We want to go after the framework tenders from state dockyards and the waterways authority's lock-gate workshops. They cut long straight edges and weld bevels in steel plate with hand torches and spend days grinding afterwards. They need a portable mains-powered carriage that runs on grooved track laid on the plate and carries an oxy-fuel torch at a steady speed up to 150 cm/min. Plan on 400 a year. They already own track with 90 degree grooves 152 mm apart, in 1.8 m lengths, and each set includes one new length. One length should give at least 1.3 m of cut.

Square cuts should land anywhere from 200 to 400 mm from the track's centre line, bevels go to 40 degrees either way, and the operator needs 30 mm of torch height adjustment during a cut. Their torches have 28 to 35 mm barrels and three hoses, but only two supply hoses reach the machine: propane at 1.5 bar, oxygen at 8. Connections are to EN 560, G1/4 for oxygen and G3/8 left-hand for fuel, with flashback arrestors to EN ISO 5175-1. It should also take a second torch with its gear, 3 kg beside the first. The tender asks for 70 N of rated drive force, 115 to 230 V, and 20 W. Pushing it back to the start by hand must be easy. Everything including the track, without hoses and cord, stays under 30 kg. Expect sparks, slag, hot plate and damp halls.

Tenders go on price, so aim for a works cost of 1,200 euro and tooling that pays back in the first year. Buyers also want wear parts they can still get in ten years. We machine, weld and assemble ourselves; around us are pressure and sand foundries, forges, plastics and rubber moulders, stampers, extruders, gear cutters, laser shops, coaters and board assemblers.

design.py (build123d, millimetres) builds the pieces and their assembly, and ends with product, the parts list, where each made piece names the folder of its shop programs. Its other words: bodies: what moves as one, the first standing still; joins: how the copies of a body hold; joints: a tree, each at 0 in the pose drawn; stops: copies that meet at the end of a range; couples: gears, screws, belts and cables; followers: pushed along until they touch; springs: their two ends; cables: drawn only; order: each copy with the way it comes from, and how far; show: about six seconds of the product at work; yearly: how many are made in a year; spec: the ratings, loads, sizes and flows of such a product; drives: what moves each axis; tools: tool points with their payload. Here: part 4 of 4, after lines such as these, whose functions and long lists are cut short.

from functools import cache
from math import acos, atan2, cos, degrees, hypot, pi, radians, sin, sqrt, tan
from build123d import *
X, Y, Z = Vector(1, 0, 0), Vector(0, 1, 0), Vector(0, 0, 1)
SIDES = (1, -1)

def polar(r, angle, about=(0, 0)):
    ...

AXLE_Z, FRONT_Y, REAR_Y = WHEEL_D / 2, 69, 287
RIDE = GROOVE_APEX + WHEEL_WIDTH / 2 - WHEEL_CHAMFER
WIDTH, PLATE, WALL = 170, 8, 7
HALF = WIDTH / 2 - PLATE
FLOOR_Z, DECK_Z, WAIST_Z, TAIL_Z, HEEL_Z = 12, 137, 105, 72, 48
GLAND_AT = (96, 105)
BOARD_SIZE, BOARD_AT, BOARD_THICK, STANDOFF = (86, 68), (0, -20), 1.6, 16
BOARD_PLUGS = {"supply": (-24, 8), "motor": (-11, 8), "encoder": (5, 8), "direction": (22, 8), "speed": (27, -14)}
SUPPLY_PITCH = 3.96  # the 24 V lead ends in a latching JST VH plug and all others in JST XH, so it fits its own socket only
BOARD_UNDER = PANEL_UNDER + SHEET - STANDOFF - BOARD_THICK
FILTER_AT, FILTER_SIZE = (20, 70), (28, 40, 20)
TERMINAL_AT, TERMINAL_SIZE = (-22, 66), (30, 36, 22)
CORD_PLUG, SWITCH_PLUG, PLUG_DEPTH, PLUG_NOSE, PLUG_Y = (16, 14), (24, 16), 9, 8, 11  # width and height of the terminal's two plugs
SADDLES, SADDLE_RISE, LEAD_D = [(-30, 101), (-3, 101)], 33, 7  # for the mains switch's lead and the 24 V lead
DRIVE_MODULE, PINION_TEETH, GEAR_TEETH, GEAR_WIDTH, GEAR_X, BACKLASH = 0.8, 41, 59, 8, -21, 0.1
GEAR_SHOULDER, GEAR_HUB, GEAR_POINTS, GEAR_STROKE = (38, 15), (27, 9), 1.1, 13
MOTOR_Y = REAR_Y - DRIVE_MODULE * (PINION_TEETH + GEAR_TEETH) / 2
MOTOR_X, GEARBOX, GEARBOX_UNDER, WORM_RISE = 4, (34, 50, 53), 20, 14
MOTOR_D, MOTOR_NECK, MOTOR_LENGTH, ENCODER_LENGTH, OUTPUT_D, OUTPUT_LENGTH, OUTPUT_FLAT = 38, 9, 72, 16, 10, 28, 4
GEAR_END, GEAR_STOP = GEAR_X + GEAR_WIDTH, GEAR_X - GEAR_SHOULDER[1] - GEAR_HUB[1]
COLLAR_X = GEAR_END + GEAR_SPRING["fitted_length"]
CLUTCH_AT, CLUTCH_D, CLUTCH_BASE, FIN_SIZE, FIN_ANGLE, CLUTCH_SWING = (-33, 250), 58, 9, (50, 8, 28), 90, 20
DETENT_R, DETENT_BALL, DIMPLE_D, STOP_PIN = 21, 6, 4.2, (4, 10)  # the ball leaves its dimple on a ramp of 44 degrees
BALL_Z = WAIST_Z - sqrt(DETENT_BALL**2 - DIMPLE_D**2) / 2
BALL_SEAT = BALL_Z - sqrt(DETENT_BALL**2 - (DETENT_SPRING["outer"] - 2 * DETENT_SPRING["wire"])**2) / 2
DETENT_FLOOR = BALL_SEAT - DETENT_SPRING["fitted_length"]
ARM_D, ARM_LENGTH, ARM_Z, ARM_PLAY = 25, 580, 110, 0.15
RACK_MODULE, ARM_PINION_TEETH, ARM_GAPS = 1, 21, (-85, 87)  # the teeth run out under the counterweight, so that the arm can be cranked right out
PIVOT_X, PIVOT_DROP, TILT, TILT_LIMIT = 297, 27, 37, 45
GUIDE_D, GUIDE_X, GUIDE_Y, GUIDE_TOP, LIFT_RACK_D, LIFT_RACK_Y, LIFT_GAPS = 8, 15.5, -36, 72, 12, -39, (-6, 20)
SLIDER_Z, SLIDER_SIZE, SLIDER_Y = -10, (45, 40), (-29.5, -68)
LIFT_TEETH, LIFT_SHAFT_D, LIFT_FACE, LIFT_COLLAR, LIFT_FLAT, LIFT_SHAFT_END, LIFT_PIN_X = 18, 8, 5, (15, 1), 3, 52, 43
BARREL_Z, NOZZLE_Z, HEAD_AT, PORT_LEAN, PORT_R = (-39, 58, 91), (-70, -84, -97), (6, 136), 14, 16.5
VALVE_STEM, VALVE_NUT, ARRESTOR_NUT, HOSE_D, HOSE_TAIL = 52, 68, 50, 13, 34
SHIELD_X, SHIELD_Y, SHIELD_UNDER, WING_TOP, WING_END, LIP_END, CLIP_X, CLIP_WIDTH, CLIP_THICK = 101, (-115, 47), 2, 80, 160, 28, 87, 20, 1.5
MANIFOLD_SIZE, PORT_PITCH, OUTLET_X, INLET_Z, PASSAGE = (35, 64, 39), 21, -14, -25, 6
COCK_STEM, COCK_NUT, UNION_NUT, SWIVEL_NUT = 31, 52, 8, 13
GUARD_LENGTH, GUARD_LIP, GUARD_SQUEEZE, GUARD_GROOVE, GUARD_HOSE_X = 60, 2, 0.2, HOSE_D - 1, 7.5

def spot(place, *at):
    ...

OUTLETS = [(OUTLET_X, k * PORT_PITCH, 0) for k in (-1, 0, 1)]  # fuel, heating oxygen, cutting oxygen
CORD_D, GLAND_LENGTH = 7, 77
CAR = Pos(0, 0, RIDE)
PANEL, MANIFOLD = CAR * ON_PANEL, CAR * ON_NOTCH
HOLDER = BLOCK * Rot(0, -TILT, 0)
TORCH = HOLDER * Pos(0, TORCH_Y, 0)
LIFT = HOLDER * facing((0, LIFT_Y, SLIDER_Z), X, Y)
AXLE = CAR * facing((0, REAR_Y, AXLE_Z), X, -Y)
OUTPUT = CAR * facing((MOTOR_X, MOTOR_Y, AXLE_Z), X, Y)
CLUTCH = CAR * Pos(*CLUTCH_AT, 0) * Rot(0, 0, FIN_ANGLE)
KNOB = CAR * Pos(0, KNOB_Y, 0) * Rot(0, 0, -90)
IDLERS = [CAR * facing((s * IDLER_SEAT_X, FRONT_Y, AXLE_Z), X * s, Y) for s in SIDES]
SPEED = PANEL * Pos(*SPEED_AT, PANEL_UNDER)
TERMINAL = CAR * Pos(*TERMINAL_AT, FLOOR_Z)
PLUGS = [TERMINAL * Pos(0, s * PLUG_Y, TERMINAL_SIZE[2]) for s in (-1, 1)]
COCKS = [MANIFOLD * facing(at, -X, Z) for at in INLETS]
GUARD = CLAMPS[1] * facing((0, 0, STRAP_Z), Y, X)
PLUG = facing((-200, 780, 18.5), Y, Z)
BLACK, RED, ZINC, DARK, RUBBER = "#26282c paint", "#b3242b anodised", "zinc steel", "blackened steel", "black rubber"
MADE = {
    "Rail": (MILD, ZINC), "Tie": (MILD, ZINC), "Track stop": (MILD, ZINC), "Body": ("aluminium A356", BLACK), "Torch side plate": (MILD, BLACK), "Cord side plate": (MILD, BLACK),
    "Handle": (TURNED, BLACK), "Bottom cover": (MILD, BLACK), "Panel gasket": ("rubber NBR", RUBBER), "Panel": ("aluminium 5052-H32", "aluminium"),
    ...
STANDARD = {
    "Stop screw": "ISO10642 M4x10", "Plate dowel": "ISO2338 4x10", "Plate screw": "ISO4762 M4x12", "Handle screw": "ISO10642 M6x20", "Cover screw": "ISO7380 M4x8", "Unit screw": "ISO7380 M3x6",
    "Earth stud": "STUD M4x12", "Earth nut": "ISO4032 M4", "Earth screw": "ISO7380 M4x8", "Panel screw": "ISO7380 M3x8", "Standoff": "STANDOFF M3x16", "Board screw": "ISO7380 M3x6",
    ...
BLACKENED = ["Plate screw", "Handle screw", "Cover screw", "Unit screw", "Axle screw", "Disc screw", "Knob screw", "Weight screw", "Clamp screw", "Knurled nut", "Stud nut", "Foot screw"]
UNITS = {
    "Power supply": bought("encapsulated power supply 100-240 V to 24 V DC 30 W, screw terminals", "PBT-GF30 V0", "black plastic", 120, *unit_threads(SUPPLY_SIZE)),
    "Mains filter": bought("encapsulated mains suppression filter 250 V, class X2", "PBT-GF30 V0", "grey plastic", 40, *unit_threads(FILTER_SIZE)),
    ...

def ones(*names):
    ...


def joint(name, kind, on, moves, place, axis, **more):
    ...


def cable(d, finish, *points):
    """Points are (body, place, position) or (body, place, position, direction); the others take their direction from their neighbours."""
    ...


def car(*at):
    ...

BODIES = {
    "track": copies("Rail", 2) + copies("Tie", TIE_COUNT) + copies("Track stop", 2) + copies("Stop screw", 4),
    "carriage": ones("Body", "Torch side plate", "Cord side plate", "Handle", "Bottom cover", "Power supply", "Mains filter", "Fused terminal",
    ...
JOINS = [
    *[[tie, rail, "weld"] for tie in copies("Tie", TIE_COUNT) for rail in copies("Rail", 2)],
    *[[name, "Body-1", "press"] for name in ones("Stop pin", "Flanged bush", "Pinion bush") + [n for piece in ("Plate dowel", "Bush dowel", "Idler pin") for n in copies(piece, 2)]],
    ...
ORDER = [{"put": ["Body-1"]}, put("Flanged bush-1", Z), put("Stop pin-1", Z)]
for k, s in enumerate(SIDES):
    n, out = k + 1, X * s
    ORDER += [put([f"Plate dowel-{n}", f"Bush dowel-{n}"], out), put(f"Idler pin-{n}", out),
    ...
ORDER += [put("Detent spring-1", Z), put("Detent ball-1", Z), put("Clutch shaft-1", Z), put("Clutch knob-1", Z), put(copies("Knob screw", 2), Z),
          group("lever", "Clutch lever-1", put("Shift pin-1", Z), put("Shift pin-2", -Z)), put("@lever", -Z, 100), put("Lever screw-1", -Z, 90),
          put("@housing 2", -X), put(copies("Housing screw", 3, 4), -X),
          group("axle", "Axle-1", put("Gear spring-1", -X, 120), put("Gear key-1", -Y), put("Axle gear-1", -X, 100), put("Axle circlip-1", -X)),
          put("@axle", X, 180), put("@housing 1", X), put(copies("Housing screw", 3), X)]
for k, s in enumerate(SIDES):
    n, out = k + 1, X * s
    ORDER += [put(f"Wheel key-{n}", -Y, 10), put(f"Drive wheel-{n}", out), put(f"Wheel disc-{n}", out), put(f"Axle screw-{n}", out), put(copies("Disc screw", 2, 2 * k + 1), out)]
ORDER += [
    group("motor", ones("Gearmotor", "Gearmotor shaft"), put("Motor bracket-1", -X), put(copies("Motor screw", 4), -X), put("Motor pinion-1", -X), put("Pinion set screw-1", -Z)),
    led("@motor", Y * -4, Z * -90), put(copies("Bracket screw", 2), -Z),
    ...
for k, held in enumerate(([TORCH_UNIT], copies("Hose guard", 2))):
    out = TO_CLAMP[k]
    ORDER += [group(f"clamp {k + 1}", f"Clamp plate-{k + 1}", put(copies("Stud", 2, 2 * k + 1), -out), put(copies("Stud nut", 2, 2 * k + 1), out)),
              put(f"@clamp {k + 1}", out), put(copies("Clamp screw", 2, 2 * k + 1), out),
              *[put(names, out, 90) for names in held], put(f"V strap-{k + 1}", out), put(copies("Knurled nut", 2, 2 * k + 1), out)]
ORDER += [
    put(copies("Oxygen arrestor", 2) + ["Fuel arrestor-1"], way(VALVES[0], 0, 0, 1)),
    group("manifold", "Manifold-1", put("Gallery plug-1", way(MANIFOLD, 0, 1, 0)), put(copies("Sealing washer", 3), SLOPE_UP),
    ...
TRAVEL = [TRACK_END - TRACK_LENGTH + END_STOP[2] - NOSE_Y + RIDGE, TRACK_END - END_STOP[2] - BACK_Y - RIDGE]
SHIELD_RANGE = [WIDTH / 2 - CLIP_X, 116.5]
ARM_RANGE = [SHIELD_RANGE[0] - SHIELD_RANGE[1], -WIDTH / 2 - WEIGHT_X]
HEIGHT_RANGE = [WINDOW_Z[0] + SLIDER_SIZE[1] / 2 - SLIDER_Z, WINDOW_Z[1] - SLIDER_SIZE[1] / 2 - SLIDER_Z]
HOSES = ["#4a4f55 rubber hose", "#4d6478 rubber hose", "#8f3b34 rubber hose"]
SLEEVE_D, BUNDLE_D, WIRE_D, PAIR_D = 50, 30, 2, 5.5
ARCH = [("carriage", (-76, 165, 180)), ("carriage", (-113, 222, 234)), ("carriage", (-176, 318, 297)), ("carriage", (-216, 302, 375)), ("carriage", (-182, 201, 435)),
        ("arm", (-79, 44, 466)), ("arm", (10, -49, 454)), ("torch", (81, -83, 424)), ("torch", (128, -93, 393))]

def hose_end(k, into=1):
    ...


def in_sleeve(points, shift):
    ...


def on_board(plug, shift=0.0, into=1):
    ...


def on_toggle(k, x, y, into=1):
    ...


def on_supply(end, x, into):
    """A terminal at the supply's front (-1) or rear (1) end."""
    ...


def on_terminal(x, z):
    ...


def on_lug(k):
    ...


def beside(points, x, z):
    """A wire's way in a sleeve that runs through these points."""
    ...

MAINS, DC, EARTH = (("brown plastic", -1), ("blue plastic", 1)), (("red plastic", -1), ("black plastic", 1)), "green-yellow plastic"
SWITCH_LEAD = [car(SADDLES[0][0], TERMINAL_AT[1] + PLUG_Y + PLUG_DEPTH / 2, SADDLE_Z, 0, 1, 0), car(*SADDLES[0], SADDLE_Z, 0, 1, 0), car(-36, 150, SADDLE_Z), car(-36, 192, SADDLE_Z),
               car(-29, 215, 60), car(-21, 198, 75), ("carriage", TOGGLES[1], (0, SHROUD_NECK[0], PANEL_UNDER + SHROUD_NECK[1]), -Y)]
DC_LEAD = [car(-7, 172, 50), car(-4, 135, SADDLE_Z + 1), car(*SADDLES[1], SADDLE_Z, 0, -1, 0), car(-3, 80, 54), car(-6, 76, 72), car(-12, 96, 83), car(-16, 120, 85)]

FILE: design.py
MOTOR_LEAD = [car(0, 120, 85), car(5, 98, 82), car(9, 88, 70), car(13, 100, 58), car(15, 118, 55.5)]
MOTOR_TAIL = (MOTOR_X + GEARBOX[0] / 2, MOTOR_Y - GEARBOX[1] / 2 - MOTOR_LENGTH - ENCODER_LENGTH, AXLE_Z + WORM_RISE)
FLOOR = -RIDE

# Rails: 115-230 V AC, 0.2 A, from the cord through its plug, the fused terminal, with the filter across it, and the two-pole power switch to the supply;
#        earth to bottom cover, panel and body, each by its own wire.
#        24 V DC, 1.25 A, from the supply to the controller's J1, with its 0 V earthed; 5 V, 0.1 A, from the controller's converter for processor, display and encoder.
# Motor (0.8 A rated; the bridge chops at 1.65 A, twice the rated torque, and the controller holds the mean over any second to 0.65 A): H-bridge U2, J2. Encoder: J3. Direction switch, whose middle position stops the travel: J4. Speed potentiometer: J5.
# The worm is the brake; the power switch cuts the drive. Gas: two supply hoses to the cocks, three hoses from the manifold to the torch.
# Cover, panel and cord are wired on the bench and plugged together. The switch's mains cores, the 24 V pair and the motor's pair each run in an insulating sleeve;
# saddles hold the first two apart, and loops let the bottom cover or the panel be drawn 70 out for the fuse and the plugs.
# The 3 m cord and the supply hoses trail over the floor; their first metre is drawn, and it rides with the carriage, plug and all
CABLES = [
    cable(CORD_D, RUBBER, ("carriage", PLUG, (0, 0, 0), -Z), car(-215, 690, FLOOR + 5), car(-330, 480, FLOOR + 36), car(-365, 340, FLOOR + 40), car(-340, 225, 20), car(-298, 158, FLOOR + 7),
          car(-255, 116, FLOOR + 8), car(-236, 100, 35), car(-222, 96, 88), car(-WIDTH / 2 - GLAND_LENGTH, *GLAND_AT, 1, 0, 0), car(-HALF, *GLAND_AT, 1, 0, 0), car(-42, 90, 101),
          car(-4, 72, 97), car(16, 48, 93), car(2, 27, 88), car(-18, 40, 77), ("carriage", PLUGS[0], (0, 0, CORD_PLUG[1]), -Z)),
    *[cable(HOSE_D, finish, hose_end(start), *in_sleeve(ARCH[1:], shift), hose_end(end, -1))
      for finish, start, end, shift in zip(HOSES, (5, 4, 3), (0, 1, 2), (Vector(-4, -4, -6), Vector(4, -4, 6), Vector(0, 9, 0)))],
    cable(SLEEVE_D, "#1d1f22 fabric hose sleeve", *in_sleeve(ARCH, Vector())),
    cable(HOSE_D, HOSES[2], hose_end(6), car(-228, 146, 96), car(-268, 205, 100), car(-226, 295, 134), car(-170, 345, 190), *[("carriage", GUARD, (GUARD_HOSE_X, 0, s * GUARD_LENGTH / 2), -Z) for s in SIDES]),

    cable(HOSE_D, HOSES[1], hose_end(7), car(-212, 186, 94), car(-243, 232, 120), car(-226, 296, 164), car(-176, 340, 208), *[("carriage", GUARD, (-GUARD_HOSE_X, 0, s * GUARD_LENGTH / 2), -Z) for s in SIDES]),
    cable(BUNDLE_D, "#6b6152 fabric hose sleeve", ("carriage", GUARD, (0, 0, -GUARD_LENGTH / 2), -Z), car(-225, 545, 178), car(-350, 560, 146), car(-490, 520, 134), car(-556, 440, 100),
          car(-490, 375, 40), car(-350, 360, FLOOR + 18), car(-200, 430, FLOOR + 18), car(-150, 600, FLOOR + 18), car(-150, 900, FLOOR + 18)),
    *[cable(WIRE_D, finish, ("carriage", TERMINAL, (TERMINAL_SIZE[0] / 2, 4 * s, 12), X), car(FILTER_AT[0] - FILTER_SIZE[0] / 2, TERMINAL_AT[1] + 4 * s, FLOOR_Z + 12, 1, 0, 0)) for finish, s in MAINS],
    *[cable(WIRE_D, finish, *beside(SWITCH_LEAD, 1.2 * s, 1.2 * k), on_toggle(1, -5 - 5 * k, 5 * s)) for finish, s in MAINS for k in SIDES],
    cable(LEAD_D, "black insulating sleeve", *SWITCH_LEAD),
    *[cable(WIRE_D, finish, on_terminal(5 + 3 * s, 16), car(-17 + 3 * s, 100, 38), on_supply(-1, 2 + 3 * s, 1)) for finish, s in MAINS],
    cable(WIRE_D, EARTH, on_terminal(11, 5), car(-5, 93, 16), on_lug(0)),
    cable(WIRE_D, EARTH, *SWITCH_LEAD[:-1], ("carriage", PANEL, (-8, 48, -28)), ("carriage", PANEL, (-6, 27, -16)), ("carriage", PANEL, (1, 21, -6)), on_lug(1)),
    cable(WIRE_D, EARTH, ("carriage", PLUGS[0], (CORD_PLUG[0] / 2, 0, 6), X), car(16, 48, 40), car(38, 66, 36), car(38, 114, 30), car(26, 138, 24), car(18, 156, 19), on_lug(2)),
    cable(WIRE_D, EARTH, on_supply(1, 14, -1), car(3, 194, 41), car(9, 180, 24), car(8, 140, 15), car(7, 110, 15), on_lug(0)),
    *[cable(WIRE_D, finish, on_supply(1, 5 + 5 * s, -1), car(-11 + 2 * s, 188, 49), *beside(DC_LEAD, 1.1 * s, 0), on_board("supply", SUPPLY_PITCH / 2 * s)) for finish, s in DC],
    cable(PAIR_D, "grey insulating sleeve", *DC_LEAD),
    *[cable(WIRE_D, finish, on_board("motor", 1.25 * s, -1), *beside(MOTOR_LEAD, 1.1 * s, 0), car(MOTOR_TAIL[0] - 6 + 2 * s, *MOTOR_TAIL[1:], 0, 1, 0)) for finish, s in DC],
    cable(PAIR_D, "grey insulating sleeve", *MOTOR_LEAD),
    cable(3.5, "grey plastic", on_board("encoder", 0, -1), car(18, 114, 85), car(25, 84, 74), car(27, 104, 57), car(MOTOR_TAIL[0] + 6, *MOTOR_TAIL[1:], 0, 1, 0)),
    *[cable(1.2, "grey plastic", on_board("direction", 2.5 * k, -1), car(39 + 2 * k, 143 + 3 * k, 78), on_toggle(0, 10 * k, 5)) for k in (-1, 0, 1)],
    *[cable(1.2, "grey plastic", ("carriage", SPEED, (15, 4 * k, -4), X), ("carriage", PANEL, (BOARD_PLUGS["speed"][0], BOARD_PLUGS["speed"][1] + 2.5 * k, BOARD_UNDER + BOARD_THICK), -Z))
      for k in (-1, 0, 1)]]

product = {
    "name": "Track-guided oxy-fuel cutting and bevelling carriage",
    "yearly": 400,
    "pieces": {**{name: {"folder": name.lower().replace(" ", "_"), "material": material, "finish": finish} for name, (material, finish) in MADE.items()},
               **{name: {"bought": size, **({"finish": DARK} if name in BLACKENED else {})} for name, size in STANDARD.items()}, **UNITS},
    "bodies": BODIES,
    "joins": JOINS,
    "joints": [
        joint("travel", "slide", "track", "carriage", CAR * Pos(0, REAR_Y, 0), Y, range=TRAVEL, lifts_off=True),
        joint("axle", "hinge", "carriage", "axle", AXLE, Z),
        joint("gear", "slide", "axle", "gear", AXLE * Pos(0, 0, GEAR_X), Z, range=[0, GEAR_STROKE]),
        joint("motor", "hinge", "carriage", "motor output", OUTPUT, Z),
        joint("torch-side idler", "hinge", "carriage", "torch-side idler", IDLERS[0], Z),
        joint("cord-side idler", "hinge", "carriage", "cord-side idler", IDLERS[1], Z),
        joint("clutch", "hinge", "carriage", "clutch", CLUTCH * Pos(0, 0, WAIST_Z), Z, range=[-CLUTCH_SWING, 0], holds_by=["Detent ball-1", "Clutch knob-1"]),
        joint("detent", "slide", "carriage", "detent", CAR * Pos(*polar(DETENT_R, 180, CLUTCH_AT), BALL_Z), Z, range=[-1.5, 0]),
        joint("speed", "hinge", "carriage", "speed knob", SPEED, Z, range=[-135, 135], holds_by=ones("Potentiometer shaft", "Potentiometer")),
        *[joint(name, "hinge", "carriage", name, COCKS[k] * Pos(0, 0, COCK_STEM), X, range=[0, 90], holds_by=ones(f"{name.capitalize()} plug", name.capitalize()))
          for k, name in enumerate(("fuel cock", "oxygen cock"))],
        joint("arm", "slide", "carriage", "arm", CAR * Pos(0, 0, ARM_Z), X, range=ARM_RANGE, after={"shield": SHIELD_RANGE[1]},
              holds_by=["Lock pad-1", "Arm-1"]),  # the range ends on the shield's clamp; with the shield off it is about 300 and ends on the holder
        joint("arm knob", "hinge", "carriage", "arm knob", KNOB * Pos(0, 0, DECK_Z), Z),
        joint("shield", "slide", "arm", "shield", CAR * Pos(CLIP_X, 0, ARM_Z), X, range=SHIELD_RANGE, holds_by=["Clip jaw-1", "Arm-1"]),
        joint("tilt", "hinge", "arm", "holder", HOLDER, -Y, range=[-TILT - TILT_LIMIT, TILT_LIMIT - TILT], after={"height": 30}, holds_by=["Holder block-1", "Pivot pin-1"]),
        joint("height", "slide", "holder", "torch", HOLDER * Pos(0, GUIDE_Y, SLIDER_Z), Z, range=HEIGHT_RANGE, holds_by=["Drag washer-1", "Lift bush-1"]),
        joint("lift knob", "hinge", "torch", "lift knob", LIFT, Z, holds_by=["Drag washer-1", "Lift bush-1"])],
    "stops": [{"joint": "clutch", "at": at, "between": ["Clutch knob-1", "Stop pin-1"]} for at in (-CLUTCH_SWING, 0)]
    + [{"joint": "tilt", "at": at - TILT, "between": ["Protractor-1", "Tilt stop pin-1"]} for at in (-TILT_LIMIT, TILT_LIMIT)]
    + [{"joint": "height", "at": at, "between": ["Slider-1", "Slide frame-1"]} for at in HEIGHT_RANGE]
    + [{"joint": "arm", "at": ARM_RANGE[1], "between": ["Counterweight-1", "Cord side plate-1"]}]
    + [{"joint": "travel", "at": at, "between": [name, "Body-1"]} for name, at in zip(("Track stop-2", "Track stop-1"), TRAVEL)],
    "couples": [
        {"follows": "axle", "drive": "travel", "between": ["Drive wheel-1", "Rail-1"], "friction": True},
        {"follows": "torch-side idler", "drive": "travel", "between": ["Idler wheel-1", "Rail-1"], "friction": True},
        {"follows": "cord-side idler", "drive": "travel", "between": ["Idler wheel-2", "Rail-2"], "friction": True},
        {"follows": "motor", "drive": "axle", "ratio": -GEAR_TEETH / PINION_TEETH, "between": ["Motor pinion-1", "Axle gear-1"]},  # with the clutch in; with it out the axle is free
        {"follows": "arm knob", "drive": "arm", "ratio": degrees(2 / (RACK_MODULE * ARM_PINION_TEETH)), "between": ["Arm pinion-1", "Arm-1"]},
        {"follows": "lift knob", "drive": "height", "ratio": -degrees(2 / (RACK_MODULE * LIFT_TEETH)), "between": ["Lift pinion-1", "Lift rack-1"]}],
    "followers": [{"joint": "gear", "between": ["Axle gear-1", "Shift pin-1", "Shift pin-2"], "toward": -1}, {"joint": "detent", "between": ["Detent ball-1", "Clutch knob-1"], "toward": 1}],
    "springs": [{"copy": "Gear spring-1", "from": ["axle", list(spot(AXLE, 0, 0, COLLAR_X))], "to": ["gear", list(spot(AXLE, 0, 0, GEAR_END))]},
                {"copy": "Detent spring-1", "from": ["carriage", list(spot(CAR, *polar(DETENT_R, 180, CLUTCH_AT), DETENT_FLOOR))],
                 "to": ["detent", list(spot(CAR, *polar(DETENT_R, 180, CLUTCH_AT), BALL_SEAT))]}],
    # Motor and gearing give these forces, and the self-locking worm is the brake. The knurled treads slip first, which spares the gears:
    # at a friction of 0.4 they pull 44 N, or 32 N with the payload, against 13 N of hose drag
    "drives": [{"joint": "travel", "by": ones("Gearmotor", "Gearmotor shaft"), "rated": 70, "peak": 140, "speed": 25, "brake": True}],
    "tools": [{"on": "Nozzle-1", "at": list(spot(TORCH, 0, 0, NOZZLE_Z[2])), "payload_kg": 3}],
    "cables": CABLES,
    "order": ORDER,
    "show": [{"move": {"travel": -350}, "seconds": 1.6, "steady": True},
             {"move": {"height": 35}, "seconds": 0.5}, {"move": {"arm": 50, "tilt": -TILT}, "seconds": 1}, {"move": {"height": 17}, "seconds": 0.4},
             {"move": {"travel": 0}, "seconds": 1.6, "steady": True}, {"move": {"arm": 0, "tilt": 0, "height": 25}, "seconds": 1}, {"move": {"height": 0}, "seconds": 0.4}],
    "spec": {"grams": 25860,
             "volts": 230, "watts": 20, "mates": [["Manifold-1", "G1/4"]],
             "flows": [{"of": gas, "bar": bar, "in": list(spot(COCKS[inlet], 0, 0, COCK_NUT - 10)), "out": list(spot(MANIFOLD * Pos(*OUTLETS[outlet]), 0, 0, 3)),
                        "open": {cock: 0}, "shut": {cock: 90}, "bore": PASSAGE - 2}
                       for gas, bar, cock, inlet, outlet in (("propane", 1.5, "fuel cock", 0, 0), ("oxygen", 8, "oxygen cock", 1, 1), ("oxygen", 8, "oxygen cock", 1, 2))]}}
